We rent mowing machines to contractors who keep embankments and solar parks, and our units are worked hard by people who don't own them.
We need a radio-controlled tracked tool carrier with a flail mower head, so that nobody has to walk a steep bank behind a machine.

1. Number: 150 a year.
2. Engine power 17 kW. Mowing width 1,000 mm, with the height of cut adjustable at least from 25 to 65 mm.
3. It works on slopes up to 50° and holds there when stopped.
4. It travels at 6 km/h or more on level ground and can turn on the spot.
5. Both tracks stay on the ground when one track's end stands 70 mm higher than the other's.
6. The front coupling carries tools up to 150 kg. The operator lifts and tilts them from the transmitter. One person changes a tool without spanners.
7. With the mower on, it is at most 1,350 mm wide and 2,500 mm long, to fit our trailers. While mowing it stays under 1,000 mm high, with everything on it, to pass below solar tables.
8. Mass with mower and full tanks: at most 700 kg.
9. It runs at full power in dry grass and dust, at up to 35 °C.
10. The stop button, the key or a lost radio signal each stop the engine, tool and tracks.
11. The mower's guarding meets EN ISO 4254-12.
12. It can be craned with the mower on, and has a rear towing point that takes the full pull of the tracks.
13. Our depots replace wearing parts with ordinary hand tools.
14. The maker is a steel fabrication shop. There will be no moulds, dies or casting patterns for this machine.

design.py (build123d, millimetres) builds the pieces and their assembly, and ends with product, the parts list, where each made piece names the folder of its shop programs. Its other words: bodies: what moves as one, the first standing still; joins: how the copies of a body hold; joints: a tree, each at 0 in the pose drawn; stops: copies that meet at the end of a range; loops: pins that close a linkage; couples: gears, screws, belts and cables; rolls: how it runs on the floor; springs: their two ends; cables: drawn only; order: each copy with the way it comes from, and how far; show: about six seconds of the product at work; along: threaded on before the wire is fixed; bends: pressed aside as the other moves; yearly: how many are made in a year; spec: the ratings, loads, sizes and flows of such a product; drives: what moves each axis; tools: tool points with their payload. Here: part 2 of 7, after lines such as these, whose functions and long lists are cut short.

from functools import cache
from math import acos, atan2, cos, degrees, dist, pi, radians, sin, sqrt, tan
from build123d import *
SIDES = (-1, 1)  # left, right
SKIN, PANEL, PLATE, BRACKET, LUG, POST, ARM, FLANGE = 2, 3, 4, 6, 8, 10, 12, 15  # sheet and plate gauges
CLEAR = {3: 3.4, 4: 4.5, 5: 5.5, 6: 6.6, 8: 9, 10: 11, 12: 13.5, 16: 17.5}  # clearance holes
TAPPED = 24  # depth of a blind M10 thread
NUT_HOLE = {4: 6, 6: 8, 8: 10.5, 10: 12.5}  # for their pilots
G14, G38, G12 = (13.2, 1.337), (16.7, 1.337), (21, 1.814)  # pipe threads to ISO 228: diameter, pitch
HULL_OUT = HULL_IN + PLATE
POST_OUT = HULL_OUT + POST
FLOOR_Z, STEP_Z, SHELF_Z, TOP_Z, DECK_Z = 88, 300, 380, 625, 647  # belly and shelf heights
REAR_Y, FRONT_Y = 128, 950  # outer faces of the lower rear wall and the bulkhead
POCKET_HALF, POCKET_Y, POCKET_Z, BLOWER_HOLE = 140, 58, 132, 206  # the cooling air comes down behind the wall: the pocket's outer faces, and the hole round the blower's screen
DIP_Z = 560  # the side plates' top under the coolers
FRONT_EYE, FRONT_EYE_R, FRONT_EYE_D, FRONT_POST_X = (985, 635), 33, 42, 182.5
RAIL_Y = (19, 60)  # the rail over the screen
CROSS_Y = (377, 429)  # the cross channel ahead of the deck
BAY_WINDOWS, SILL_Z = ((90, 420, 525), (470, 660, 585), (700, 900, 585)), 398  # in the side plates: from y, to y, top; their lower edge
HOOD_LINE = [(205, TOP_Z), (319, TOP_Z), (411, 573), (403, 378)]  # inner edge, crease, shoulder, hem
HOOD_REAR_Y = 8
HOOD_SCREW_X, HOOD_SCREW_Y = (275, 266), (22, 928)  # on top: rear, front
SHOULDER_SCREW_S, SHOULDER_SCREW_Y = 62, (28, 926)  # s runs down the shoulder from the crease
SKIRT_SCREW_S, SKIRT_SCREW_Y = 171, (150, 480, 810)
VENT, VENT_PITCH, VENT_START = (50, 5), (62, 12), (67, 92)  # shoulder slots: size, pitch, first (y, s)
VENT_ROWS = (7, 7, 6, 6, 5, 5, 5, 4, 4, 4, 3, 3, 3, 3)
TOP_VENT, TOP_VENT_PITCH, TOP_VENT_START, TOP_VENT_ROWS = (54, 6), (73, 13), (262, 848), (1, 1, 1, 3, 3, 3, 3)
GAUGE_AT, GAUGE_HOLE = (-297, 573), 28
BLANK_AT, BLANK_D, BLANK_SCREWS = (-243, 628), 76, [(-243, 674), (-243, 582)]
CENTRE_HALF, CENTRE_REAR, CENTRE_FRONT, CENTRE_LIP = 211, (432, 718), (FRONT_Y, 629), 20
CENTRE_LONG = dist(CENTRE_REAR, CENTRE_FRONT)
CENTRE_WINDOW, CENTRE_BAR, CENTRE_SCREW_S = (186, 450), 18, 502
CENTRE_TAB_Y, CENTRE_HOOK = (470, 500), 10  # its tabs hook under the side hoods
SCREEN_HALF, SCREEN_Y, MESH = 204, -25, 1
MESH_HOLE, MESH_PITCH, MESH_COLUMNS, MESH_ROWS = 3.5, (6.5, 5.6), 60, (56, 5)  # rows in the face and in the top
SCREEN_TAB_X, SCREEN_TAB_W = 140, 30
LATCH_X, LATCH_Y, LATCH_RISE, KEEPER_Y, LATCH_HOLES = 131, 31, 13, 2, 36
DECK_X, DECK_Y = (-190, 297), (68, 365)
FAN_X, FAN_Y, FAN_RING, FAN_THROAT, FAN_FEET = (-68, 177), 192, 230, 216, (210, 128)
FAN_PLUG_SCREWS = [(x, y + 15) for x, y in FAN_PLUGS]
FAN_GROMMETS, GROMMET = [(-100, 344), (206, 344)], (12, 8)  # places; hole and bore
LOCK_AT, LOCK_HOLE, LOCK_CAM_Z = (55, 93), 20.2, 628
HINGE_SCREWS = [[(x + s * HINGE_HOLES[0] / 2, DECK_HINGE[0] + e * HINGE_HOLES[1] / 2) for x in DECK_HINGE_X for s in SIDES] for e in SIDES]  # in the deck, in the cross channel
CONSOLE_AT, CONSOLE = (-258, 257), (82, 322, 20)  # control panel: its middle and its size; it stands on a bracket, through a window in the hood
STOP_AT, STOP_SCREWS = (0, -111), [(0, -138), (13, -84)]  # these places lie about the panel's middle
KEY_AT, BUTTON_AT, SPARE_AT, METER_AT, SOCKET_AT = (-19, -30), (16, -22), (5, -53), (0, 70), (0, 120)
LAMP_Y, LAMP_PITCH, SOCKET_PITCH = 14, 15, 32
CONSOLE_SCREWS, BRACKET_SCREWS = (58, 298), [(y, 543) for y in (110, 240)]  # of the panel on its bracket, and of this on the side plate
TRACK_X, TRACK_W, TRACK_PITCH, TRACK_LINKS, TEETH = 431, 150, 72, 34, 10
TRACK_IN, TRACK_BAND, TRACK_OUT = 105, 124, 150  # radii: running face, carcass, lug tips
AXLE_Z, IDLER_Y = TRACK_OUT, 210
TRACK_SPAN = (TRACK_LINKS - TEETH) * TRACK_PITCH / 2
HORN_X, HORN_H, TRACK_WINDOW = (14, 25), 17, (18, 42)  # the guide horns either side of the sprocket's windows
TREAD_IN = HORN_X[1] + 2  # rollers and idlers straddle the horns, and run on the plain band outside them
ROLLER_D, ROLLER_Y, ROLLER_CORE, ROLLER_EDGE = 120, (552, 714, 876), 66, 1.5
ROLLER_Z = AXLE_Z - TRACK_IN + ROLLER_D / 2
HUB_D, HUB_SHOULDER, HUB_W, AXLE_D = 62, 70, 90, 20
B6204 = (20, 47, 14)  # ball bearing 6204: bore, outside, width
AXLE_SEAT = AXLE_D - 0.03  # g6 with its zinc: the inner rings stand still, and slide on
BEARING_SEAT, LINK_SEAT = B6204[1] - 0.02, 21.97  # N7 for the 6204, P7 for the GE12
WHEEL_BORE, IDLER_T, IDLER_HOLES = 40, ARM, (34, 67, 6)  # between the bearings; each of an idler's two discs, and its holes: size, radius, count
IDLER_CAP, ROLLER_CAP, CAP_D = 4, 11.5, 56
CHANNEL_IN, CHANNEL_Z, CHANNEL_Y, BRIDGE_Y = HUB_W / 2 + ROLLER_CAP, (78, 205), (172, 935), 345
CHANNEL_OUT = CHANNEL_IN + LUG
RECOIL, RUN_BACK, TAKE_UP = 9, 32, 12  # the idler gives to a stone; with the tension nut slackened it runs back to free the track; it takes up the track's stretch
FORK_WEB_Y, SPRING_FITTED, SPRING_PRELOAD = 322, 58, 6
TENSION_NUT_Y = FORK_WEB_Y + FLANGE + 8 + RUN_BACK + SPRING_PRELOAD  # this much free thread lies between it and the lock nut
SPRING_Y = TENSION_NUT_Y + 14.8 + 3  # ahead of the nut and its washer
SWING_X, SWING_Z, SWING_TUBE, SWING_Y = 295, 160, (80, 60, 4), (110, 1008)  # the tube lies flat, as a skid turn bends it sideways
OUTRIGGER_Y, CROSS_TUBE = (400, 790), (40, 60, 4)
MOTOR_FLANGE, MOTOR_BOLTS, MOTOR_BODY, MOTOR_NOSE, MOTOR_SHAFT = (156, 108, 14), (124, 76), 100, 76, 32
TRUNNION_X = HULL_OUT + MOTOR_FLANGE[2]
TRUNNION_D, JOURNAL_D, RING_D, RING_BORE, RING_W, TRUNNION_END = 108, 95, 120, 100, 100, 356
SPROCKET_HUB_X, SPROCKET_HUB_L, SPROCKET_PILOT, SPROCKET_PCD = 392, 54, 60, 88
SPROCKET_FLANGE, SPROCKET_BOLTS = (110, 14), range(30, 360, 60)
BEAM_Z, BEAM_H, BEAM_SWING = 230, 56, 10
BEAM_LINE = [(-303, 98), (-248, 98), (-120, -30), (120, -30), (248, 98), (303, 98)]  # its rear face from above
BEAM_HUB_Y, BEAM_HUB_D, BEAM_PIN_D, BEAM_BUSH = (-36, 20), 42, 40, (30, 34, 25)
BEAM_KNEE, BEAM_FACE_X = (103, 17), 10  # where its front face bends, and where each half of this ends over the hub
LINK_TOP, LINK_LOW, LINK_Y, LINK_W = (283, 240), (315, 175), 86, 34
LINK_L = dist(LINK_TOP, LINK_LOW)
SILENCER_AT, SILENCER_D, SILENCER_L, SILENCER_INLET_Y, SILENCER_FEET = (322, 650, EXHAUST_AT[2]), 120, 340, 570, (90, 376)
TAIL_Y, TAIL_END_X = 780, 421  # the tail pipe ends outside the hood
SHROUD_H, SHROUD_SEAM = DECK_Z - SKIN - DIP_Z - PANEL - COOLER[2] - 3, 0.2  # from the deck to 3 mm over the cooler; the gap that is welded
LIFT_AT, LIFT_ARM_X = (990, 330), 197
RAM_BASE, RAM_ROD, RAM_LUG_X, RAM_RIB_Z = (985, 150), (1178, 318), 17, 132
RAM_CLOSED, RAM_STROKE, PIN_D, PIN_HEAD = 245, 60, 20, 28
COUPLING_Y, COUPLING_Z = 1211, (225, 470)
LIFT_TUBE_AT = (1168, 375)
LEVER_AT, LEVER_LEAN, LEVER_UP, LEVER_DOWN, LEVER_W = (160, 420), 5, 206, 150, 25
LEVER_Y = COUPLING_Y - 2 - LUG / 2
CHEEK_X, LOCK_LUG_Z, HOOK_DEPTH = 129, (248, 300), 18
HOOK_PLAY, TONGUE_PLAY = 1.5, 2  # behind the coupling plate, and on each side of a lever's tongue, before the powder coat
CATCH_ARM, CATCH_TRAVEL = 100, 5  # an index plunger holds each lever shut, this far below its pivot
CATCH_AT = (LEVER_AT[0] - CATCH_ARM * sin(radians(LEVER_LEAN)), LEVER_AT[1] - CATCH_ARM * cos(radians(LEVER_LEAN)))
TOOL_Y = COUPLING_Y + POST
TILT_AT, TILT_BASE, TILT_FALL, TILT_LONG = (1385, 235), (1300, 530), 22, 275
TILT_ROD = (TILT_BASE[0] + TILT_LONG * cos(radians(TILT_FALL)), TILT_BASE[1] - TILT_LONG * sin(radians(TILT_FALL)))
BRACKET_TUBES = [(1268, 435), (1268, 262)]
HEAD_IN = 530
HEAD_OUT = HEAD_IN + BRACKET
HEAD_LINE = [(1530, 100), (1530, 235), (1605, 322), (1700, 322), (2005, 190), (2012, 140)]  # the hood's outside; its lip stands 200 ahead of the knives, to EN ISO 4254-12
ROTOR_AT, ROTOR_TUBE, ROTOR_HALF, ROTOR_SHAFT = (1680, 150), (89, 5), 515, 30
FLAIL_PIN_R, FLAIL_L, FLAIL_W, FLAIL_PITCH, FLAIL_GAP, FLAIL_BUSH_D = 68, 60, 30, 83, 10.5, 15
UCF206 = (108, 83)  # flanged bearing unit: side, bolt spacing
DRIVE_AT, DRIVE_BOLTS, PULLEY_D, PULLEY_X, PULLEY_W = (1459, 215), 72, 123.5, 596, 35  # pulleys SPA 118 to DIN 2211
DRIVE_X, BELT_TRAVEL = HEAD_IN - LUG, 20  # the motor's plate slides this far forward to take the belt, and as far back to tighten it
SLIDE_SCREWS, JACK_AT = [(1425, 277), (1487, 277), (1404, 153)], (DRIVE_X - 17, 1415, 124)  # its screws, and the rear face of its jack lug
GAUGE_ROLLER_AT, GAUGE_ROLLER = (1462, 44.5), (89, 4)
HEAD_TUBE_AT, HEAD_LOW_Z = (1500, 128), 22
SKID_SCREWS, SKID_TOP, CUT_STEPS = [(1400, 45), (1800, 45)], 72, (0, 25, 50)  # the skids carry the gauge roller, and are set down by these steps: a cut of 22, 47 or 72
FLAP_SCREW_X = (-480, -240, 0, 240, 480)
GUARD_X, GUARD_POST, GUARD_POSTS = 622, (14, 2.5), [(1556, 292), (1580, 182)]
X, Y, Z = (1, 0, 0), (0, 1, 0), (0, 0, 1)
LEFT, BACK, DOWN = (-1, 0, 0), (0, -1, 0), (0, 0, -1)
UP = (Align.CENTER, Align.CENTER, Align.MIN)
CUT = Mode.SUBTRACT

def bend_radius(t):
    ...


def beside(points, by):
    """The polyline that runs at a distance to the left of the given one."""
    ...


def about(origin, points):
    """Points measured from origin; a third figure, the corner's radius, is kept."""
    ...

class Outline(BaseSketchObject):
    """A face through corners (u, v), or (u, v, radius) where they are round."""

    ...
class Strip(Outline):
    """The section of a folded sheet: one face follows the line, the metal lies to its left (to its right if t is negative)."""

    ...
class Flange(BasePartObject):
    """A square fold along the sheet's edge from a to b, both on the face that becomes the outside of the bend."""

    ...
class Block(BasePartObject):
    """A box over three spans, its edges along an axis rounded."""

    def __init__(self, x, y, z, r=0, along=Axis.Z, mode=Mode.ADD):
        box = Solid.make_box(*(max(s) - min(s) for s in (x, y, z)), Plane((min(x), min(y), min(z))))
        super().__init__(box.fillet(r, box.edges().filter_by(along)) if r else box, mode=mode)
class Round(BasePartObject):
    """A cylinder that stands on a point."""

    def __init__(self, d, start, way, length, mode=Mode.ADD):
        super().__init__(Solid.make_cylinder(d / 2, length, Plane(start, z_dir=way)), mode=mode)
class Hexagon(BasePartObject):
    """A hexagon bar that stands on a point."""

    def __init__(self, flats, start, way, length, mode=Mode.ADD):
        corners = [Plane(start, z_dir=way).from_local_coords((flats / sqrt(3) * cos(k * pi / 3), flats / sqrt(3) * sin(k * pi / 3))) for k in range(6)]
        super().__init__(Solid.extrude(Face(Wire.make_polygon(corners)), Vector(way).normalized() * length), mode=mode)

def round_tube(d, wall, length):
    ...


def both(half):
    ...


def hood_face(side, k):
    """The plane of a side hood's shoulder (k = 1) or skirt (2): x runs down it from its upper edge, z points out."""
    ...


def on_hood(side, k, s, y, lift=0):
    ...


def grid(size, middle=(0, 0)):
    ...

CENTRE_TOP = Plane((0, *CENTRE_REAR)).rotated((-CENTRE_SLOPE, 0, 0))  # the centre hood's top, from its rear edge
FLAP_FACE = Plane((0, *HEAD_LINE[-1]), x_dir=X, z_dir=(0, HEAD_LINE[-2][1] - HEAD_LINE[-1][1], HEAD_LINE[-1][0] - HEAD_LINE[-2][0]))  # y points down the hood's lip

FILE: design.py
@cache
def make_beam_pin():
    journal = BEAM_HUB_Y[1] - BEAM_HUB_Y[0] + 0.6
    with BuildPart() as pin:
        Round(BEAM_PIN_D, (0, 0, 0), DOWN, POCKET_Y + PLATE + 6 - BEAM_HUB_Y[1] - 0.3)
        Round(BEAM_BUSH[0] - 0.04, (0, 0, 0), Z, journal)
        chamfer([pin.edges().filter_by(GeomType.CIRCLE).sort_by(Axis.Z)[k] for k in (0, -1)], 1)
        Round(10, (0, 0, journal), DOWN, TAPPED, CUT)
    return pin.part


@cache
def make_beam_web():
    with BuildPart() as web:
        with BuildSketch():
            Strip(BEAM_LINE, LUG)
        extrude(amount=BEAM_H / 2, both=True)
        Round(BEAM_HUB_D + 0.4, (0, BEAM_LINE[2][1], 0), Y, LUG, CUT)
        for s in SIDES:
            Round(12.3, (s * LINK_TOP[0], BEAM_LINE[0][1], LINK_TOP[1] - BEAM_Z), Y, LUG, CUT)
    return web.part


BEAM_INSIDE = beside(BEAM_LINE, LUG)
CHORD_END = (BEAM_INSIDE[4][0] - 24, BEAM_INSIDE[4][1])


@cache
def make_beam_chord():
    r, (x, y) = bend_radius(LUG), CHORD_END
    half = [(*BEAM_INSIDE[3], r), (x + 16, y - 8), (x, y, 4), (*BEAM_KNEE, 30)]
    with BuildPart() as chord:
        with BuildSketch():
            Outline(*half, *[(-p[0], *p[1:]) for p in half[::-1]])
        extrude(amount=BRACKET / 2, both=True)
    return chord.part


@cache
def make_beam_face():
    """It closes one arm of the beam to a box, which the links twist, and holds the hub's front end."""
    end = Vector(CHORD_END) - (Vector(CHORD_END) - Vector(BEAM_KNEE)).normalized() * 12
    with BuildPart() as face:
        with BuildSketch():
            Strip(beside([(BEAM_FACE_X, BEAM_KNEE[1]), BEAM_KNEE, (end.X, end.Y)], -PLATE), -PLATE)
        extrude(amount=BEAM_H / 2 - BRACKET, both=True)
        Round(BEAM_HUB_D + 0.4, (0, 0, 0), Y, BEAM_KNEE[1], CUT)
    return face.part


@cache
def make_beam_doubler():
    with BuildPart() as doubler:
        with BuildSketch(Plane.XZ):
            Outline((-92, -14), (-80, -BEAM_H / 2 - 4, 8), (80, -BEAM_H / 2 - 4, 8), (92, -14), (92, BEAM_H / 2 - 5, 5), (-92, BEAM_H / 2 - 5, 5))
            with Locations((0, 8)):
                Outline((-34, 14), (-28, 22, 6), (28, 22, 6), (34, 14))
            Circle((BEAM_HUB_D + 0.4) / 2, mode=CUT)
        extrude(amount=PLATE)
    return doubler.part


@cache
def make_beam_hub():
    with BuildPart() as hub:
        Cylinder(BEAM_HUB_D / 2, BEAM_HUB_Y[1] - BEAM_HUB_Y[0], align=UP)
        Hole(BEAM_BUSH[1] / 2)
        chamfer(hub.edges().filter_by(GeomType.CIRCLE), 0.5)
    return hub.part


@cache
def make_link():
    with BuildPart() as link:
        with BuildSketch():
            SlotCenterToCenter(LINK_L, LINK_W)
            with GridLocations(LINK_L, 0, 2, 1):
                Circle(LINK_SEAT / 2, mode=CUT)  # seats of the GE12 spherical bearings
        extrude(amount=LUG / 2, both=True)
    return link.part


@cache
def make_link_spacer():
    """Its wide foot takes the bolt's bending, and keeps the link from coming off its bearing."""
    with BuildPart() as spacer:
        with BuildSketch(Plane.XZ):
            Outline((0, 0), (15 / 2, 0), (24 / 2, 4.5), (24 / 2, 7), (0, 7))
        revolve(axis=Axis.Z)
        Hole(12.2 / 2)
    return spacer.part


# ---- Hoods, deck, control panel and screen ----
def hood_blank():
    with BuildPart() as hood:
        with BuildSketch(Plane.XZ.offset(-HOOD_REAR_Y)):
            Strip(HOOD_LINE, -SKIN)
        extrude(amount=HOOD_REAR_Y - FRONT_Y + 2)
        with BuildSketch(hood_face(1, 1)):
            with Locations(*[(VENT_START[1] - row * VENT_PITCH[1], VENT_START[0] + k * VENT_PITCH[0]) for k, rows in enumerate(VENT_ROWS) for row in range(rows)]):
                SlotOverall(*VENT, rotation=90)
        extrude(amount=-SKIN, mode=CUT)
        with BuildSketch(Plane.XY.offset(TOP_Z)):
            Outline((200, 0), (POST_OUT + 1, 0), (POST_OUT + 1, DECK_Y[0] - 2, 1.5), (200, DECK_Y[0] - 2))  # round the post
            with Locations((CENTRE_HALF - SKIN / 2, (sum(CENTRE_TAB_Y) + CENTRE_HOOK + 4) / 2)):
                Rectangle(5, CENTRE_TAB_Y[1] - CENTRE_TAB_Y[0] + CENTRE_HOOK + 6)  # for the centre hood's tab
        extrude(amount=-SKIN, mode=CUT)
        with Locations(*[(x, y, TOP_Z) for x, y in zip(HOOD_SCREW_X, HOOD_SCREW_Y)], *[on_hood(1, 1, SHOULDER_SCREW_S, y) for y in SHOULDER_SCREW_Y], *[on_hood(1, 2, SKIRT_SCREW_S, y) for y in SKIRT_SCREW_Y]):
            Hole(CLEAR[10] / 2, SKIN)
    return hood.part


@cache
def make_right_hood():
    (x, y), (along, across) = TOP_VENT_START, TOP_VENT_PITCH
    with BuildPart() as hood:
        add(hood_blank())
        with BuildSketch(Plane.XY.offset(TOP_Z)):
            for k, rows in enumerate(TOP_VENT_ROWS):
                with Locations((x, y - k * along)), GridLocations(across, 0, rows, 1):
                    SlotOverall(*TOP_VENT, rotation=90)
            with Locations((x, y - 6 * along - 12)), GridLocations(4 * across, 0, 2, 1):
                SlotOverall(30, TOP_VENT[1], rotation=90)
            Outline((200, DECK_Y[0] + 14), (289, DECK_Y[0] + 14, 10), (289, DECK_Y[1] - 14, 10), (200, DECK_Y[1] - 14))  # under the deck
        extrude(amount=-SKIN, mode=CUT)
        with Locations(on_hood(1, 2, HOOD_LINE[2][1] - SILENCER_AT[2], TAIL_Y)):
            Hole(56 / 2, SKIN)  # round the tail pipe
    return hood.part


@cache
def make_left_hood():
    with BuildPart() as hood:
        add(hood_blank())
        mirror(about=Plane.YZ, mode=Mode.REPLACE)
        with BuildSketch(Plane.XY.offset(TOP_Z)):
            with Locations(GAUGE_AT):
                Circle(GAUGE_HOLE / 2)
            with Locations((BLANK_AT[0] + 30, BLANK_AT[1])):
                SlotCenterToCenter(60, BLANK_D)
            with Locations(*BLANK_SCREWS):
                Circle(CLEAR[6] / 2)
            with Locations(CONSOLE_AT):
                RectangleRounded(CONSOLE[0] + 3, CONSOLE[1] + 3, 2)  # the hood lifts off over the control panel, and carries no lead
        extrude(amount=-SKIN, mode=CUT)
    return hood.part


@cache
def make_blanking_plate():
    with BuildPart() as plate:
        with BuildSketch():
            Outline((-44, -58, 30), (34, -58, 3), (34, 58, 3), (-44, 58, 30))
            with Locations(*about(BLANK_AT, BLANK_SCREWS)):
                Circle(NUT_HOLE[6] / 2, mode=CUT)
        extrude(amount=-PANEL)
    return plate.part


@cache
def make_centre_hood():
    reach = 2 * SKIN
    half, flat = CENTRE_HALF - reach, CENTRE_TOP.to_local_coords
    y0, y1 = CENTRE_TAB_Y
    cheek = [flat(Vector(0, y, z)) for y, z in ((CENTRE_REAR[0] - 1, CENTRE_REAR[1] - CENTRE_LIP), (y0 - 6, TOP_Z), (y0, TOP_Z), (y0, TOP_Z - 3), (y0 - CENTRE_HOOK, TOP_Z - 3), (y0 - CENTRE_HOOK, TOP_Z - 12),
                                                (y1, TOP_Z - 12), (y1, TOP_Z), (895, TOP_Z))]
    with BuildPart() as hood:
        with BuildSketch():
            Outline((-half, reach), (half, reach), (half, CENTRE_LONG, 3), (-half, CENTRE_LONG, 3))
            with Locations((0, 24 + CENTRE_WINDOW[1] / 2)), GridLocations(CENTRE_WINDOW[0] + CENTRE_BAR, 0, 2, 1):
                RectangleRounded(*CENTRE_WINDOW, 4, mode=CUT)
            with Locations((0, CENTRE_SCREW_S)):
                Circle(CLEAR[6] / 2, mode=CUT)
        extrude(amount=-SKIN)
        Flange((1 - half, reach, 0), (half - 1, reach, 0), BACK, DOWN, CENTRE_LIP, SKIN)
        for s in SIDES:
            Flange((s * half, reach + 1, 0), (s * half, cheek[-1].Y, 0), (s, 0, 0), DOWN, reach + 1, SKIN)
            with BuildSketch(Plane.YZ.offset(s * (CENTRE_HALF - SKIN / 2))):
                Outline((reach + 1, -reach), (reach + 1, cheek[0].Z), *[(p.Y, p.Z) for p in cheek[1:]], (cheek[-1].Y, -reach))
            extrude(amount=SKIN / 2, both=True)
    return hood.part


@cache
def make_hood_insert():
    with BuildPart() as insert:
        with BuildSketch():
            RectangleRounded(2 * CENTRE_HALF - 16, CENTRE_WINDOW[1] + 16, 4)
        extrude(amount=-MESH)
    return insert.part


@cache
def make_fan_deck():
    (x0, x1), (y0, y1), reach, deep = DECK_X, DECK_Y, 2 * SKIN, DECK_Z - TOP_Z
    a, b, c, d = x0 + reach, x1 - reach, y0 + reach, y1 - reach
    with BuildPart() as deck:
        with BuildSketch():
            Outline((a, c), (b, c), (b, d), (a, d))
            with Locations(*[(x, FAN_Y) for x in FAN_X]):
                Circle(FAN_THROAT / 2, mode=CUT)
                with GridLocations(*FAN_FEET, 2, 2):
                    Circle(CLEAR[6] / 2, mode=CUT)
            with Locations(LOCK_AT):
                Circle(LOCK_HOLE / 2, mode=CUT)
            with Locations(*FAN_PLUG_SCREWS, *HINGE_SCREWS[0]):
                Circle(NUT_HOLE[4] / 2, mode=CUT)
            with Locations(*FAN_GROMMETS):
                Circle(GROMMET[0] / 2, mode=CUT)  # for the fans' leads
        extrude(amount=-SKIN)
        Flange((a + 1, c, 0), (b - 1, c, 0), BACK, DOWN, deep, SKIN)
        Flange((a + 1, d, 0), (b - 1, d, 0), Y, DOWN, deep, SKIN)
        Flange((a, c + 1, 0), (a, d - 1, 0), LEFT, DOWN, deep, SKIN)
        Flange((b, c + 1, 0), (b, d - 1, 0), X, DOWN, deep, SKIN)
        with BuildSketch(Plane.XZ.offset(-y0)):
            Outline((x0, -12), (268, -12), (278, -deep), (x0, -deep))
        extrude(amount=-SKIN, mode=CUT)
    return deck.part


@cache
def make_fan_shroud():
    """It hangs under the deck, so that the fan's air goes through the cooler and not round it."""
    with BuildPart() as shroud:
        add(round_tube(FAN_THROAT + 2 * MESH, MESH, SHROUD_H))
        Block(both(SHROUD_SEAM / 2), (-FAN_THROAT, 0), both(SHROUD_H), mode=CUT)
    return shroud.part


LAMPS = [((k - 1.5) * LAMP_PITCH, LAMP_Y) for k in range(4)]


@cache
def make_control_panel():
    reach = 2 * SKIN
    u, v = CONSOLE[0] / 2 - reach, CONSOLE[1] / 2 - reach
    with BuildPart() as panel:
        with BuildSketch():
            Rectangle(2 * u, 2 * v)
            for places, d in (([STOP_AT], 14), (STOP_SCREWS, CLEAR[5]), ([KEY_AT], 19.2), ([BUTTON_AT], 16.2), ([SPARE_AT], 12.2), (LAMPS, 8.2), ([SOCKET_AT], 22.3), (grid((SOCKET_PITCH, SOCKET_PITCH), SOCKET_AT), CLEAR[4])):
                with Locations(*places):
                    Circle(d / 2, mode=CUT)
            with Locations(METER_AT):
                Rectangle(45.4, 22.4, mode=CUT)
        extrude(amount=-SKIN)
        for s in SIDES:
            Flange((1 - u, s * v, 0), (u - 1, s * v, 0), (0, s, 0), DOWN, CONSOLE[2], SKIN)
            Flange((s * u, 1 - v, 0), (s * u, v - 1, 0), (s, 0, 0), DOWN, CONSOLE[2], SKIN)
    return panel.part


@cache
def make_panel_bracket():
    """It carries the control panel on the left side plate; the hood lies on its rim."""
    (x, y), top, reach = CONSOLE_AT, TOP_Z - SKIN, 2 * PANEL
    y0, y1 = (y + v for v in both(CONSOLE[1] / 2 + 8))
    with BuildPart() as bracket:
        with BuildSketch(Plane.XY.offset(top)):
            Outline((-HULL_OUT - reach, y0), (-HULL_OUT - reach, y1, 4), (x - CONSOLE[0] / 2 - 8, y1, 6), (x - CONSOLE[0] / 2 - 8, y0, 6))
            with Locations(CONSOLE_AT):
                RectangleRounded(CONSOLE[0] - 10, CONSOLE[1] - 44, 6, mode=CUT)
                RectangleRounded(44, CONSOLE[1] - 24, 4, mode=CUT)
                with GridLocations(*CONSOLE_SCREWS, 2, 2):
                    Circle(CLEAR[6] / 2, mode=CUT)
        extrude(amount=-PANEL)
        Flange((-HULL_OUT - reach, y0, top), (-HULL_OUT - reach, CROSS_Y[0] - 6, top), X, DOWN, top - BAY_WINDOWS[0][2] - 3, PANEL)
        Block((-HULL_OUT - PANEL, -HULL_OUT), (280, 355), (DIP_Z + 6, top - 18), 10, Axis.X, CUT)  # for the fans' leads
        for screw in BRACKET_SCREWS:
            Round(CLEAR[6], (-HULL_OUT, *screw), LEFT, PANEL, CUT)
    return bracket.part


SCREEN_LOW = STEP_Z + PLATE
SCREEN_TOP_Y = RAIL_Y[0] - 1
KEEPER_SCREWS = [(s * LATCH_X + e * LATCH_HOLES / 2, KEEPER_Y) for s in SIDES for e in SIDES]


def perforation(rows):
    """Staggered holes about the origin."""
    return [((i - (MESH_COLUMNS - 0.5) / 2 + j % 2 / 2) * MESH_PITCH[0], (j - (rows - 1) / 2) * MESH_PITCH[1]) for j in range(rows) for i in range(MESH_COLUMNS)]


def pierced_plate(plane, width, height, holes):
    rim = Wire.make_rect(width, height)
    return Solid.extrude(plane * Face(rim, [Wire.make_circle(d / 2, Plane((u, v, 0))) for u, v, d in holes]), plane.z_dir * -MESH)


@cache
def make_screen_mesh():
    reach, width = 2 * MESH, 2 * SCREEN_HALF
    high, deep = DECK_Z - reach - SCREEN_LOW, SCREEN_TOP_Y - SCREEN_Y - reach
    face = Plane((0, SCREEN_Y, SCREEN_LOW + high / 2), x_dir=X, z_dir=BACK)
    top = Plane((0, SCREEN_TOP_Y - deep / 2, DECK_Z))
    keeper = about((0, top.origin.Y), KEEPER_SCREWS)
    with BuildPart() as mesh:
        Flange((-SCREEN_HALF, SCREEN_Y, DECK_Z - reach), (SCREEN_HALF, SCREEN_Y, DECK_Z - reach), Z, Y, reach, MESH)
        add(pierced_plate(face, width, high, [(u, v, MESH_HOLE) for u, v in perforation(MESH_ROWS[0])]))
        add(pierced_plate(top, width, deep, [(u, v, MESH_HOLE) for u, v in perforation(MESH_ROWS[1]) if abs(abs(u) - LATCH_X) > 27] + [(u, v, CLEAR[4]) for u, v in keeper]))
    return mesh.part


@cache
def make_screen_frame():
    y, top, half = SCREEN_Y + MESH, DECK_Z - MESH, SCREEN_HALF
    with BuildPart() as frame:
        with BuildSketch(Plane.YZ):
            Strip([(SCREEN_TOP_Y, top), (y, top), (y, SCREEN_LOW - 14)], SKIN)
        extrude(amount=half, both=True)
        with BuildSketch(Plane.XZ.offset(-y)):
            for z0, z1 in ((SCREEN_LOW + 14, 425), (439, 552), (566, top - 14)):
                Outline((14 - half, z0, 6), (half - 14, z0, 6), (half - 14, z1, 6), (14 - half, z1, 6))
            tabs = [-half, *(s * SCREEN_TAB_X + e * SCREEN_TAB_W / 2 for s in SIDES for e in SIDES), half]
            for x0, x1 in zip(tabs[::2], tabs[1::2]):
                Outline((x0, SCREEN_LOW - 14), (x1, SCREEN_LOW - 14), (x1, SCREEN_LOW), (x0, SCREEN_LOW))
        extrude(amount=-SKIN, mode=CUT)
        with Locations(*[(u, v, top) for u, v in KEEPER_SCREWS]):
            Hole(NUT_HOLE[4] / 2, SKIN)
    return frame.part


# ---- Running gear ----
RING_IN = SWING_X - RING_W / 2  # x of the pivot ring's inner face
GROOVE_X = SWING_X + RING_W / 2 + 0.3 + PANEL


@cache
def make_trunnion():
    shoulder, groove, end = RING_IN - 0.3 - TRUNNION_X, GROOVE_X - TRUNNION_X, TRUNNION_END - TRUNNION_X
    bore, outside, journal = MOTOR_NOSE / 2, TRUNNION_D / 2, (JOURNAL_D - 0.08) / 2
    with BuildPart() as trunnion:
        with BuildSketch(Plane.XZ):
            Outline((bore + 1, 0), (outside - 1, 0), (outside, 1), (outside, shoulder), (journal, shoulder), (journal, groove), (91.5 / 2, groove), (91.5 / 2, groove + 3.15),  # DIN 471 groove
                    (journal, groove + 3.15), (journal, end - 1), (journal - 1, end), (bore, end), (bore, 1))
        revolve(axis=Axis.Z)
    return trunnion.part


@cache
def make_trunnion_flange():
    with BuildPart() as flange:
        with BuildSketch():
            RectangleRounded(MOTOR_FLANGE[0] + 4, MOTOR_FLANGE[1] + 24, 24)
            Circle((TRUNNION_D + 0.3) / 2, mode=CUT)
            with GridLocations(*MOTOR_BOLTS, 2, 2):
                Circle(CLEAR[12] / 2, mode=CUT)
        extrude(amount=ARM)
    return flange.part


@cache
def make_pivot_ring():
    with BuildPart() as ring:
        Cylinder(RING_D / 2, RING_W)
        Hole(RING_BORE / 2)
        chamfer(ring.edges().filter_by(GeomType.CIRCLE), 1)
    return ring.part


@cache
def make_thrust_ring():
    with BuildPart() as ring:
        with BuildSketch():
            Circle((RING_D - 4) / 2)
            Circle((JOURNAL_D + 0.4) / 2, mode=CUT)
        extrude(amount=PANEL)
    return ring.part


@cache
def make_pivot_cheek():
    r, mid = RING_D / 2 + 12, SWING_Z - AXLE_Z
    with BuildPart() as cheek:
        with BuildSketch(Plane.YZ):
            Outline((-200, mid - 21, 8), (-90, mid - 21, 30), (-52, -r, 55), (r, -r, r), (r, r, r), (-35, r, 70), (-110, mid + 21, 40), (-200, mid + 21, 8))
            Circle((RING_D + 0.3) / 2, mode=CUT)
        extrude(amount=PLATE / 2, both=True)
    return cheek.part


def box_tube(length, size=CROSS_TUBE):
    """Rectangular hollow section along z."""
    w, h, wall = size
    with BuildPart() as tube:
        with BuildSketch():
            RectangleRounded(w, h, 1.5 * wall)
            RectangleRounded(w - 2 * wall, h - 2 * wall, 0.5 * wall, mode=CUT)
        extrude(amount=length / 2, both=True)
    return tube.part


SWING_L = SWING_Y[1] - SWING_Y[0]
SOCKET_WAY, SOCKET_WAY_AT = 24, (SWING_Z - AXLE_Z, IDLER_Y - sum(SWING_Y) / 2)  # a socket reaches the idler's inner screw through the arm
OUTRIGGER_L = TRACK_X - CHANNEL_OUT - SWING_X - SWING_TUBE[0] / 2


@cache
def make_swing_arm():
    with BuildPart() as arm:
        add(box_tube(SWING_L, SWING_TUBE))
        Round(SOCKET_WAY, (-SWING_TUBE[0] / 2, *SOCKET_WAY_AT), X, SWING_TUBE[0], CUT)
    return arm.part


@cache
def make_outrigger():
    return box_tube(OUTRIGGER_L)


@cache
def make_arm_end():
    with BuildPart() as end:
        with BuildSketch(Plane.XZ):
            RectangleRounded(SWING_TUBE[0], SWING_TUBE[1], 6)
            with Locations((LINK_LOW[0] - SWING_X, LINK_LOW[1] - SWING_Z)):
                Circle(12 / 2, mode=CUT)
        extrude(amount=ARM / 2, both=True)
    return end.part


@cache
def make_roller_cheek():
    (y0, y1), (z0, z1) = CHANNEL_Y, CHANNEL_Z
    with BuildPart() as cheek:
        with BuildSketch(Plane.YZ):
            Outline((y0, AXLE_Z - 32, 30), (225, AXLE_Z - 32, 40), (320, z0, 40), (y1, z0, 25), (y1, z1, 4), (290, z1, 20), (235, AXLE_Z + 32, 20), (y0, AXLE_Z + 32, 30))
            with Locations((IDLER_Y + (RUN_BACK - TAKE_UP) / 2, AXLE_Z)):
                SlotCenterToCenter(RUN_BACK + TAKE_UP, AXLE_D + 0.4, mode=CUT)
            with Locations(*[(y, ROLLER_Z) for y in ROLLER_Y]):
                Circle(CLEAR[10] / 2, mode=CUT)
        extrude(amount=LUG / 2, both=True)
    return cheek.part


@cache
def make_outer_cheek():
    with BuildPart() as cheek:
        add(make_roller_cheek())
        preload = SPRING_Y + SPRING_FITTED + ARM
        for span in ((TENSION_NUT_Y - RUN_BACK, SPRING_Y), (preload + 4, preload + 22)):  # for the spanner on the tension nut and the preload nut
            Block(both(LUG), span, (AXLE_Z - 35, AXLE_Z + 35), 8, Axis.X, CUT)
    return cheek.part


@cache
def make_roller_bridge():
    with BuildPart() as bridge:
        Block(both(CHANNEL_IN), (BRIDGE_Y + 4, CHANNEL_Y[1] - 4), (CHANNEL_Z[1] - PLATE, CHANNEL_Z[1]))
    return bridge.part


@cache
def make_spring_wall():
    with BuildPart() as wall:
        with BuildSketch(Plane.XZ):
            top = CHANNEL_Z[1] - PLATE - AXLE_Z
            Outline((-CHANNEL_IN, -36), (CHANNEL_IN, -36), (CHANNEL_IN, top, 5), (-CHANNEL_IN, top, 5))
            Circle(CLEAR[16] / 2, mode=CUT)
        extrude(amount=-ARM)
    return wall.part


SLEEVE_TUBE, SLEEVE_L = (24, 3.5), SPRING_FITTED - RECOIL


@cache
def make_spring_sleeve():
    """It guides the recoil spring, and stops the idler before the spring is overworked."""
    return round_tube(*SLEEVE_TUBE, SLEEVE_L)


FORK_IN = HUB_W / 2 + IDLER_CAP


@cache
def make_fork_leg():
    end = FORK_WEB_Y + FLANGE - IDLER_Y
    with BuildPart() as leg:
        with BuildSketch(Plane.YZ):
            Outline((-25, -25, 25), (end, -25), (end, 25), (-25, 25, 25))
            Circle((AXLE_D + 0.3) / 2, mode=CUT)
        extrude(amount=BRACKET / 2, both=True)
    return leg.part


@cache
def make_fork_web():
    with BuildPart() as web:
        with BuildSketch(Plane.XZ):
            Rectangle(2 * FORK_IN, 50)
            Circle(16.5 / 2, mode=CUT)
        extrude(amount=-FLANGE)
    return web.part


def wheel(*rim):
    """A hub for two 6204 bearings; rim is the upper half of its outside."""
    seat, deep = BEARING_SEAT / 2, HUB_W / 2 - B6204[2]
    half = [(WHEEL_BORE / 2, deep), (seat, deep), (seat, HUB_W / 2 - 0.5), (seat + 0.5, HUB_W / 2), *rim]
    with BuildPart() as disc:
        with BuildSketch(Plane.XZ):
            Outline(*half, *[(p[0], -p[1], *p[2:]) for p in half[::-1]])
        revolve(axis=Axis.Z)
    return disc.part


@cache
def make_roller():
    """A spool: the track's guide horns pass between its two treads."""
    r, edge = ROLLER_D / 2, ROLLER_EDGE
    return wheel((r - edge, HUB_W / 2), (r, HUB_W / 2 - edge), (r, TREAD_IN + edge), (r - edge, TREAD_IN), (ROLLER_CORE / 2, TREAD_IN))


@cache
def make_idler_hub():
    """A disc is welded against each of its shoulders."""
    r = HUB_D / 2
    return wheel((r - 1, HUB_W / 2), (r, HUB_W / 2 - 1), (r, TREAD_IN), (HUB_SHOULDER / 2, TREAD_IN))


@cache
def make_idler():
    with BuildPart() as idler:
        with BuildSketch():
            Circle(TRACK_IN)
            Circle((HUB_D + 0.3) / 2, mode=CUT)
            with PolarLocations(*IDLER_HOLES[1:]):
                Circle(IDLER_HOLES[0] / 2, mode=CUT)
        extrude(amount=IDLER_T / 2, both=True)
    return idler.part


def axle(length, d=AXLE_SEAT):
    """Tapped M10 at both ends."""
    with BuildPart() as rod:
        Cylinder(d / 2, length)
        chamfer(rod.edges().filter_by(GeomType.CIRCLE), 0.8)
        for s in SIDES:
            Round(10, (0, 0, s * length / 2), (0, 0, -s), TAPPED, CUT)
    return rod.part


IDLER_AXLE_L = 2 * CHANNEL_OUT + 1


@cache
def make_roller_axle():
    return axle(2 * CHANNEL_IN - 0.4)


@cache
def make_idler_axle():
    return axle(IDLER_AXLE_L)


@cache
def make_bearing_spacer():
    with BuildPart() as spacer:
        Cylinder(26 / 2, HUB_W - 2 * B6204[2])
        Hole((AXLE_D + 0.5) / 2)
    return spacer.part


def dirt_cap(length):
    """Its nose bears on the inner ring; its disc runs 1 mm off the hub and keeps mud from the seal."""
    with BuildPart() as cap:
        Round(27, (0, 0, 0), Z, 1)
        Round(CAP_D, (0, 0, 1), Z, length - 1)
        Hole((AXLE_D + 0.2) / 2)
        chamfer(cap.edges().filter_by(GeomType.CIRCLE).group_by(Axis.Z)[-1], 0.5)
    return cap.part


@cache
def make_idler_cap():
    return dirt_cap(IDLER_CAP)


@cache
def make_roller_cap():
    return dirt_cap(ROLLER_CAP)


SPROCKET_SEAT = TRACK_X - FLANGE / 2 - SPROCKET_HUB_X  # along the hub
KEY, KEYWAY = (10, 8, 45), 3.3  # DIN 6885 for the 32 mm motor shaft


@cache
def make_sprocket_hub():
    with BuildPart() as hub:
        Round(SPROCKET_PILOT, (0, 0, 0), Z, SPROCKET_HUB_L)
        Round(SPROCKET_FLANGE[0], (0, 0, SPROCKET_SEAT), DOWN, SPROCKET_FLANGE[1])
        Hole(MOTOR_SHAFT / 2)
        rims = hub.edges().filter_by(GeomType.CIRCLE).group_by(Axis.Z)
        chamfer(rims[0] + rims[-1], 1)
        Block((0, MOTOR_SHAFT / 2 + KEYWAY), both(KEY[0] / 2), (0, SPROCKET_HUB_L), mode=CUT)
        with PolarLocations(SPROCKET_PCD / 2, len(SPROCKET_BOLTS), SPROCKET_BOLTS[0]):
            Hole(10 / 2)
    return hub.part


@cache
def make_sprocket():
    root, tip = TRACK_IN - 0.1, TRACK_BAND - 2
    with BuildPart() as sprocket:
        with BuildSketch():
            Circle(root)
            with PolarLocations(0, TEETH):
                Outline((root - 5, -19), (tip, -8, 5), (tip, 8, 5), (root - 5, 19))
            Circle((SPROCKET_PILOT + 0.3) / 2, mode=CUT)
            with PolarLocations(SPROCKET_PCD / 2, len(SPROCKET_BOLTS), SPROCKET_BOLTS[0]):
                Circle(CLEAR[10] / 2, mode=CUT)
            with PolarLocations(75, 6):
                Circle(30 / 2, mode=CUT)
        extrude(amount=FLANGE)
    return sprocket.part


@cache
def make_end_washer():
    with BuildPart() as washer:
        with BuildSketch():
            Circle(44 / 2)
            Circle(CLEAR[10] / 2, mode=CUT)
        extrude(amount=PLATE)
    return washer.part


def along_track(links):
    """The place on the wheels' centre line under a link of the track, its z pointing out; link 0 lies under the sprocket."""
    straight, s = TRACK_SPAN / TRACK_PITCH, links % TRACK_LINKS
    laps, s = divmod(s, TRACK_LINKS / 2)
    turn = 180 + 180 * laps + 360 * min(s, TEETH / 2) / TEETH
    y = TRACK_SPAN / 2 * (1 - 2 * max(s - TEETH / 2, 0) / straight) * (1 - 2 * laps)
    return Pos(0, y, 0) * Rot(turn, 0, 0)


@cache
def make_track():
    half = TRACK_W / 2
    with BuildPart() as lug:
        with BuildSketch(Plane.XY.offset(TRACK_BAND - 8)):
            Outline((12, -16), (30, -27), (half, -18), (half, 26), (40, 22), (12, 10))
        with BuildSketch(Plane.XY.offset(TRACK_OUT)):
            Outline((19, -7), (33, -14), (half, -3), (half, 13), (40, 6), (19, 3))
        loft(ruled=True)
    with BuildPart() as horns:
        for s in SIDES:
            with BuildSketch(Plane.YZ.offset(s * HORN_X[0])):
                Outline((-13, TRACK_IN + 2), (-6, TRACK_IN - HORN_H), (6, TRACK_IN - HORN_H), (13, TRACK_IN + 2))
            extrude(amount=s * (HORN_X[1] - HORN_X[0]))
    left_lug, links = lug.part.mirror(Plane.YZ), range(TRACK_LINKS)
    with BuildPart() as track:
        with BuildSketch(Plane.YZ):
            SlotCenterToCenter(TRACK_SPAN, 2 * TRACK_BAND)
            SlotCenterToCenter(TRACK_SPAN, 2 * TRACK_IN, mode=CUT)
        extrude(amount=half, both=True)
        add([along_track(k + 0.25) * lug.part for k in links] + [along_track(k + 0.75) * left_lug for k in links] + [along_track(k + 0.5) * horns.part for k in links])
        with Locations(*[along_track(k) for k in links]):
            Block(both(TRACK_WINDOW[0] / 2), both(TRACK_WINDOW[1] / 2), (TRACK_IN - 5, TRACK_BAND + 2), mode=CUT)  # windows for the sprocket's teeth
        with BuildSketch(Plane.YZ):
            SlotCenterToCenter(TRACK_SPAN, 2 * TRACK_OUT)
        extrude(amount=half + 1, both=True, mode=Mode.INTERSECT)
    return track.part


MOTOR_PORT_TURN, MOTOR_PORT_Z = 35, (-120, -88, -40)  # A, B, brake release
MOTOR_BACK = -136  # the end cover, with the G 1/4 case drain in its middle
MOTOR_END = SPROCKET_HUB_X + SPROCKET_HUB_L - 1 - HULL_OUT
MOTOR_COLLAR = SPROCKET_HUB_X - HULL_OUT


@cache
def make_track_motor():
    """Along z from its end cover: valve housing, gear set, disc brake, flange, and the nose with the taper rollers and seals."""
    with BuildPart() as motor:
        with BuildSketch():
            RectangleRounded(*MOTOR_FLANGE[:2], 16)
            with GridLocations(*MOTOR_BOLTS, 2, 2):
                Circle(CLEAR[12] / 2, mode=CUT)
        extrude(amount=MOTOR_FLANGE[2])
        for d, z0, z1 in ((MOTOR_BODY, -58, 0), (94, -72, -58), (MOTOR_BODY, MOTOR_BACK, -72), (MOTOR_NOSE - 0.1, 0, 40), (MOTOR_NOSE - 2, 40, 170), (56, 170, MOTOR_COLLAR - 4)):
            Round(d, (0, 0, z0), Z, z1 - z0)
        with PolarLocations(36, 4, 45):
            Hexagon(16, (0, 0, MOTOR_BACK), DOWN, 6)
        Round(G14[0], (0, 0, MOTOR_BACK), Z, 3, CUT)
        for z in MOTOR_PORT_Z:
            with Locations((0, 0, z)), PolarLocations(MOTOR_BODY / 2, 2, 180 - MOTOR_PORT_TURN, 4 * MOTOR_PORT_TURN):
                Round(G12[0], (-3, 0, 0), X, 5, CUT)
        Round(40.1, (0, 0, 100), Z, 100, CUT)
    return motor.part


@cache
def make_motor_shaft():
    with BuildPart() as shaft:
        Round(40, (0, 0, 100.1), Z, MOTOR_COLLAR - 100.1)
        Round(MOTOR_SHAFT, (0, 0, MOTOR_COLLAR), Z, MOTOR_END - MOTOR_COLLAR)
        Round(10, (0, 0, MOTOR_END), DOWN, 26, CUT)
        with BuildSketch(Plane.YZ.offset(MOTOR_SHAFT / 2 - 5)):
            with Locations((0, (MOTOR_COLLAR + MOTOR_END) / 2)):
                SlotOverall(KEY[2], KEY[0], rotation=90)
        extrude(amount=6, mode=CUT)
    return shaft.part


@cache
def make_key(width, height, length):
    with BuildPart() as key:
        with BuildSketch(Plane.YZ):
            SlotOverall(length, width, rotation=90)
        extrude(amount=height)
    return key.part

# ---- Lift, quick coupling and tool bracket ----
@cache
def make_lift_arm():
    y, z = LIFT_AT
    with BuildPart() as arm:
        with BuildSketch(Plane.YZ):
            Outline(*about(LIFT_AT, [(y - 30, z - 27, 27), (1090, 285, 100), (COUPLING_Y, 238), (COUPLING_Y, 450), (1150, 445, 40), (y - 30, z + 18, 27)]))
            Circle(23 / 2, mode=CUT)
            Outline(*about(LIFT_AT, [(1040, 322, 10), (1120, 305, 10), (1120, 385, 10)]), mode=CUT)
        extrude(amount=ARM / 2, both=True)
    return arm.part


LIFT_TUBE_L = 2 * LIFT_ARM_X - ARM


@cache
def make_lift_tube():
    return box_tube(LIFT_TUBE_L)


@cache
def make_lift_lug():
    (y, z), (w, h, _) = LIFT_TUBE_AT, CROSS_TUBE
    with BuildPart() as lug:
        with BuildSketch(Plane.YZ):
            Outline(*about(RAM_ROD, [(y - w / 2 + 6, z - h / 2), (y - w / 2 + 2, 296, 22), (COUPLING_Y, 270), (COUPLING_Y, z + h / 2 + 10), (y + w / 2, z + h / 2 - 6), (y + w / 2, z - h / 2)]))
            Circle((PIN_D + 0.3) / 2, mode=CUT)
        extrude(amount=LUG / 2, both=True)
    return lug.part


@cache
def make_coupling_plate():
    z0, z1 = COUPLING_Z
    with BuildPart() as plate:
        with BuildSketch(Plane.XZ):
            Outline((-212, z0, 12), (212, z0, 12), (212, z1, 12), (-212, z1, 12))
            for s in SIDES:
                with Locations((s * CHEEK_X, (sum(LOCK_LUG_Z) + HOOK_DEPTH + 2) / 2)):
                    Rectangle(ARM + 3, LOCK_LUG_Z[1] - LOCK_LUG_Z[0] + HOOK_DEPTH + 4, mode=CUT)
                with Locations((s * LEVER_AT[0], LEVER_AT[1])):
                    Circle(10.3 / 2, mode=CUT)
                with Locations((s * CATCH_AT[0], CATCH_AT[1])):
                    Circle(10 / 2, mode=CUT)  # M10 x 1
                with Locations((s * 68, 345)):
                    RectangleRounded(70, 170, 20, mode=CUT)
        extrude(amount=COUPLING_Y - TOOL_Y)
    return plate.part


@cache
def make_lock_lever():
    """Upright along z about its pivot; the tongue at its foot slides through the lug of the tool bracket."""
    half, low = LEVER_W / 2, -LEVER_DOWN
    with BuildPart() as lever:
        with BuildSketch(Plane.XZ):
            Outline((-half, LEVER_UP, 3), (-half, low + 10), (-half - 18, low + 9), (-half - 24, low + 5), (-half - 24, low - 6), (-half - 18, low - 10), (half, low - 10, 10), (half, LEVER_UP, 3))
            Circle(10.3 / 2, mode=CUT)
            with Locations(*[(0, 60 + 20 * k) for k in range(6)], (0, -CATCH_ARM)):
                Circle(8 / 2, mode=CUT)
            with Locations(*[(s * (half + 1.1), LEVER_UP - 9) for s in SIDES]):
                Circle(4 / 2, mode=CUT)  # for the knob's ribs
        extrude(amount=LUG / 2, both=True)
    return lever.part


@cache
def make_bracket_cheek():
    top, (z0, z1), (y, z) = COUPLING_Z[1], LOCK_LUG_Z, TILT_AT
    with BuildPart() as cheek:
        with BuildSketch(Plane.YZ):
            Outline(*about(TILT_AT, [(TOOL_Y, z1), (TOOL_Y, top), (COUPLING_Y - HOOK_PLAY, top), (COUPLING_Y - HOOK_PLAY, top - HOOK_DEPTH + 4), (COUPLING_Y - 5, top - HOOK_DEPTH), (1190, top - HOOK_DEPTH, 4), (1190, top + 24, 15),
                                     (1290, top + 14, 30), (1330, 330, 60), (y + 30, z + 22, 24), (y + 30, z - 30, 24), (1240, 222, 15), (TOOL_Y, 232), (TOOL_Y, z0), (1183, z0, 10), (1183, z1, 10)]))
            Circle(23 / 2, mode=CUT)
            with Locations((LEVER_Y - y, (z0 + z1) / 2 - z)):
                RectangleRounded(LUG + 2 * TONGUE_PLAY, 31, 1, mode=CUT)
            Outline(*about(TILT_AT, [(1240, 305, 10), (1305, 305, 10), (1280, 395, 10), (1240, 395, 10)]), mode=CUT)
        extrude(amount=ARM / 2, both=True)
    return cheek.part


BRACKET_TUBE_L = 2 * CHEEK_X - ARM


@cache
def make_bracket_tube():
    return box_tube(BRACKET_TUBE_L)


@cache
def make_bracket_mast():
    (y, z), (w, h, _) = BRACKET_TUBES[0], CROSS_TUBE
    with BuildPart() as mast:
        with BuildSketch(Plane.YZ):
            Outline(*about(TILT_BASE, [(y - h / 2 + 6, z + w / 2), (y + h / 2, z + w / 2), (y + h / 2, z - w / 2 + 6), (y + h / 2 + 12, z - w / 2 + 6), (TILT_BASE[0] + 26, TILT_BASE[1] + 25, 24), (TILT_BASE[0] - 22, TILT_BASE[1] + 25, 24)]))
            Circle((PIN_D + 0.3) / 2, mode=CUT)
        extrude(amount=LUG / 2, both=True)
    return mast.part


def pivot_pin(grip):
    """A headed pin along -z, with a DIN 471 groove beyond the grip."""
    r = (PIN_D - 0.04) / 2
    with BuildPart() as pin:
        with BuildSketch(Plane.XZ):
            Outline((0, 5), (PIN_HEAD / 2 - 1, 5), (PIN_HEAD / 2, 4), (PIN_HEAD / 2, 0), (r, 0), (r, -grip - 0.5), (9.5, -grip - 0.5), (9.5, -grip - 1.8), (r, -grip - 1.8), (r, -grip - 4), (r - 1, -grip - 5), (0, -grip - 5))
        revolve(axis=Axis.Z)
    return pin.part


LIFT_GRIP, HINGE_GRIP, RAM_GRIP = HULL_OUT - FRONT_POST_X + FLANGE / 2, 2 * BRACKET + ARM + 2, 2 * RAM_LUG_X + LUG


@cache
def make_lift_pin():
    return pivot_pin(LIFT_GRIP)


@cache
def make_hinge_pin():
    return pivot_pin(HINGE_GRIP)


@cache
def make_ram_pin():
    return pivot_pin(RAM_GRIP)


RAM_PORTS, RAM_PORT_H = (56, 134), 34


@cache
def make_ram_barrel(ports):
    """Cylinder 40/25 x 60: the rear pin lies along y, the rod points to +x."""
    with BuildPart() as barrel:
        Round(40, (0, -12.5, 0), Y, 25)
        Block((0, 37), both(12.5), both(15))
        Round(50, (36, 0, 0), X, 164)
        for x in RAM_PORTS:
            Round(22, (x, 0, 0), ports, RAM_PORT_H)
        Round(PIN_D + 0.1, (0, -13, 0), Y, 26, CUT)
        Round(40, (48, 0, 0), X, 32 + RAM_STROKE, CUT)
        Round(25.1, (48, 0, 0), X, 160, CUT)
    return barrel.part


@cache
def make_ram_rod():
    """Drawn from its own pin."""
    with BuildPart() as rod:
        Round(40, (0, -12.5, 0), Y, 25)
        Round(25, (-12, 0, 0), LEFT, RAM_CLOSED - 70)
        Round(39.9, (48 - RAM_CLOSED, 0, 0), X, 32)
        Round(PIN_D + 0.1, (0, -13, 0), Y, 26, CUT)
    return rod.part


# ---- Flail head ----
@cache
def make_flail_hood():
    with BuildPart() as hood:
        with BuildSketch(Plane.YZ):
            Strip(about(ROTOR_AT, HEAD_LINE), -PANEL)
        extrude(amount=HEAD_IN, both=True)
        with Locations(*[Pos(0, -ROTOR_AT[0], -ROTOR_AT[1]) * FLAP_FACE.location * Pos(x, -14) for x in FLAP_SCREW_X]):
            Hole(NUT_HOLE[6] / 2, PANEL)
    return hood.part


@cache
def make_flail_side():
    (y, z), low, roller, notch = ROTOR_AT, HEAD_LOW_Z, GAUGE_ROLLER_AT[0], CAP_D / 2 + 6
    with BuildPart() as side:
        with BuildSketch(Plane.YZ):
            Outline(*about(ROTOR_AT, [(1378, low, 15), (roller - notch, low, 4), (roller - notch, 78, 30), (roller + notch, 78, 30), (roller + notch, low, 4),
                                      (y - 19, low, 4), (y - 19, z + 19, 19), (y + 19, z + 19, 19), (y + 19, low, 4), (1930, low, 20), (2024, 125, 20), (2014, 194, 10),
                                      (1703, 329, 20), (1595, 329, 20), (1556, 317), (1405, 317, 10), (1350, 218, 10), (1378, 155, 20)]))
            Circle(46 / 2, mode=CUT)
            with GridLocations(UCF206[1], UCF206[1], 2, 2):
                Circle(NUT_HOLE[10] / 2, mode=CUT)
            with Locations(*about(ROTOR_AT, SKID_SCREWS + SLIDE_SCREWS)):
                Circle(NUT_HOLE[10] / 2, mode=CUT)
            with Locations(*about(ROTOR_AT, GUARD_POSTS)):
                Circle(NUT_HOLE[8] / 2, mode=CUT)
            with Locations(*about(ROTOR_AT, [DRIVE_AT])):
                SlotCenterToCenter(2 * BELT_TRAVEL, 61, mode=CUT)  # the motor slides to tighten the belt
        extrude(amount=BRACKET / 2, both=True)
    return side.part


@cache
def make_slot_cover():
    """It shuts the slot by which the rotor went in, and carries the nuts of the bearing's lower screws."""
    bolt = UCF206[1] / 2
    with BuildPart() as cover:
        with BuildSketch(Plane.YZ):
            Outline(*[(s * (bolt + 15), z, 8) for s, z in ((-1, HEAD_LOW_Z - ROTOR_AT[1]), (1, HEAD_LOW_Z - ROTOR_AT[1]), (1, 15 - bolt), (-1, 15 - bolt))])
            with Locations(*[(s * bolt, -bolt) for s in SIDES]):
                Circle(NUT_HOLE[10] / 2, mode=CUT)
        extrude(amount=PANEL / 2, both=True)
    return cover.part


COUNTERSINK = 18  # for M8, ISO 10642


@cache
def make_motor_plate():
    """Along z from the motor's flange. Its screws stand in the open behind the hood, and are tightened with the belt on."""
    with BuildPart() as plate:
        with BuildSketch():
            Outline((46, -46, 5), (46, 38, 10), (63, 50, 6), (63, 77, 8), (-70, 77, 10), (-70, -30, 20), (-90, -47, 8), (-90, -76, 8), (-56, -108, 8), (-19, -108, 6), (-19, -46, 6))
            Circle(60.3 / 2, mode=CUT)
            with Locations(*about(DRIVE_AT, SLIDE_SCREWS)):
                SlotCenterToCenter(2 * BELT_TRAVEL, CLEAR[10], mode=CUT)
        extrude(amount=LUG)
        with Locations((0, 0, LUG)), GridLocations(DRIVE_BOLTS, DRIVE_BOLTS, 2, 2):
            CounterSinkHole(CLEAR[8] / 2, COUNTERSINK / 2, counter_sink_angle=90)
    return plate.part


@cache
def make_jack_lug():
    """Its screw bears on the head's cross tube, and pushes the motor back."""
    root = DRIVE_X - JACK_AT[0]
    with BuildPart() as lug:
        with BuildSketch(Plane.XZ):
            Outline((root, -12), (root, 12), (-14, 12, 8), (-14, -12, 8))
            Circle(10 / 2, mode=CUT)
        extrude(amount=-ARM)
    return lug.part


@cache
def make_head_tube():
    return box_tube(2 * HEAD_IN)


@cache
def make_head_lug():
    (y, z), (ty, tz), wall = TILT_AT, HEAD_TUBE_AT, HEAD_LINE[0][0]
    with BuildPart() as lug:
        with BuildSketch(Plane.YZ):
            Outline(*about(TILT_AT, [(ty - 24, tz + 20), (wall - 8, tz + 20), (wall, tz + 28), (wall, HEAD_LINE[1][1] - 4), (wall - 30, z + 22, 30), (y - 26, z + 26, 25), (y - 26, z - 18, 25)]))
            Circle((PIN_D + 0.3) / 2, mode=CUT)
        extrude(amount=BRACKET / 2, both=True)
    return lug.part


@cache
def make_head_mast():
    (y, z), (ty, tz) = TILT_ROD, HEAD_TUBE_AT
    with BuildPart() as mast:
        with BuildSketch(Plane.YZ):
            Outline(*about(TILT_ROD, [(ty - 14, tz + 20), (HEAD_LINE[0][0] - 8, tz + 20), (HEAD_LINE[0][0], tz + 28), *HEAD_LINE[1:3], (1640, HEAD_LINE[2][1]), (y + 20, z + 26, 24), (y - 28, z + 26, 24), (ty - 14, 260, 100)]))
            Circle((PIN_D + 0.3) / 2, mode=CUT)
        extrude(amount=LUG / 2, both=True)
    return mast.part


@cache
def make_skid():
    """Each of its two ears has a hole for each height of cut."""
    (rear, z), (front, _), ear = *SKID_SCREWS, 17
    top = z + CUT_STEPS[-1] + ear
    with BuildPart() as skid:
        with BuildSketch(Plane.YZ):
            Outline(*about(SKID_SCREWS[0], [(rear - ear, top, 8), (rear - ear, 4, 36), (1920, 4, 80), (1990, SKID_TOP, 5), (front + ear, SKID_TOP, 6), (front + ear, top, 8), (front - ear, top, 8),
                                            (front - ear, SKID_TOP, 6), (rear + ear, SKID_TOP, 6), (rear + ear, top, 8)]))
            with Locations(*about(SKID_SCREWS[0], [GAUGE_ROLLER_AT, *((y, z + step) for y in (rear, front) for step in CUT_STEPS)])):
                Circle(CLEAR[10] / 2, mode=CUT)
        extrude(amount=POST / 2, both=True)
    return skid.part


def flap_strip(top, low, t):
    with BuildPart() as strip:
        with BuildSketch():
            Outline((2 - HEAD_IN, top), (HEAD_IN - 2, top), (HEAD_IN - 2, low), (2 - HEAD_IN, low))
            with Locations(*[(x, 0) for x in FLAP_SCREW_X]):
                Circle(CLEAR[6] / 2, mode=CUT)
        extrude(amount=t)
    return strip.part


@cache
def make_flap():
    return flap_strip(-16, 110, PLATE)


@cache
def make_flap_bar():
    return flap_strip(-14, 14, PANEL)


ROTOR_BORE = ROTOR_TUBE[0] - 2 * ROTOR_TUBE[1]
STUB_IN, STUB_KEY, STUB_KEYWAY = 30, (8, 7, 25), 4  # length in the tube; DIN 6885 key, and its depth in the shaft
STUB_COLLAR, CENTRE_HOLE, RELIEF = (34, 14), (3.15, 6.7, 7), (2, 0.3)  # diameter and end; DIN 332 A: drill, mouth, depth; for the grinding wheel: width, depth
STUB_L = {-1: HEAD_OUT + 42 - ROTOR_HALF, 1: PULLEY_X + PULLEY_W / 2 - ROTOR_HALF}


@cache
def make_rotor_tube():
    return round_tube(*ROTOR_TUBE, 2 * ROTOR_HALF)


def rotor_stub(length):
    """Its journal is ground between centres once the rotor is welded."""
    plug, r, (collar, end), (drill, mouth, deep) = ROTOR_BORE / 2 - 0.15, ROTOR_SHAFT / 2, STUB_COLLAR, CENTRE_HOLE
    with BuildPart() as stub:
        with BuildSketch(Plane.XZ):
            Outline((0, -STUB_IN), (plug - 1, -STUB_IN), (plug, 1 - STUB_IN), (plug, 6), (collar / 2, 6, 3), (collar / 2, end),
                    (r - RELIEF[1], end), (r - RELIEF[1], end + RELIEF[0]), (r, end + RELIEF[0]), (r, length - 1), (r - 1, length), (0, length))
        revolve(axis=Axis.Z)
        with Locations((0, 0, length)):
            CounterSinkHole(drill / 2, mouth / 2, deep, counter_sink_angle=60)
    return stub.part


@cache
def make_idle_stub():
    return rotor_stub(STUB_L[-1])


@cache
def make_drive_stub():
    with BuildPart() as stub:
        add(rotor_stub(STUB_L[1]))
        with BuildSketch(Plane.YZ.offset(ROTOR_SHAFT / 2 - STUB_KEYWAY)):
            with Locations((0, PULLEY_X - ROTOR_HALF)):
                SlotOverall(STUB_KEY[2], STUB_KEY[0], rotation=90)
        extrude(amount=5, mode=CUT)
    return stub.part


@cache
def make_flail_lug():
    with BuildPart() as lug:
        with BuildSketch(Plane.YZ):
            Outline((-26, 30), (26, 30), (13, FLAIL_PIN_R + 15, 14), (-13, FLAIL_PIN_R + 15, 14))
            Circle(ROTOR_TUBE[0] / 2, mode=CUT)
            with Locations((0, FLAIL_PIN_R)):
                Circle(10.3 / 2, mode=CUT)
        extrude(amount=BRACKET / 2, both=True)
    return lug.part


KNIFE_EDGE, KNIFE_LAND, KNIFE_HEEL = 30, 0.6, 8  # bevel angle, land, and where it begins on the wing
KNIFE_KNEE, KNIFE_SPREAD = 24, 50  # where the Y knife bends, and how far: neighbours overlap by 6 mm
KNIFE_BEVEL = (PANEL - KNIFE_LAND) / tan(radians(KNIFE_EDGE))
KNIFE_WING = (FLAIL_L - KNIFE_KNEE) / cos(radians(KNIFE_SPREAD))
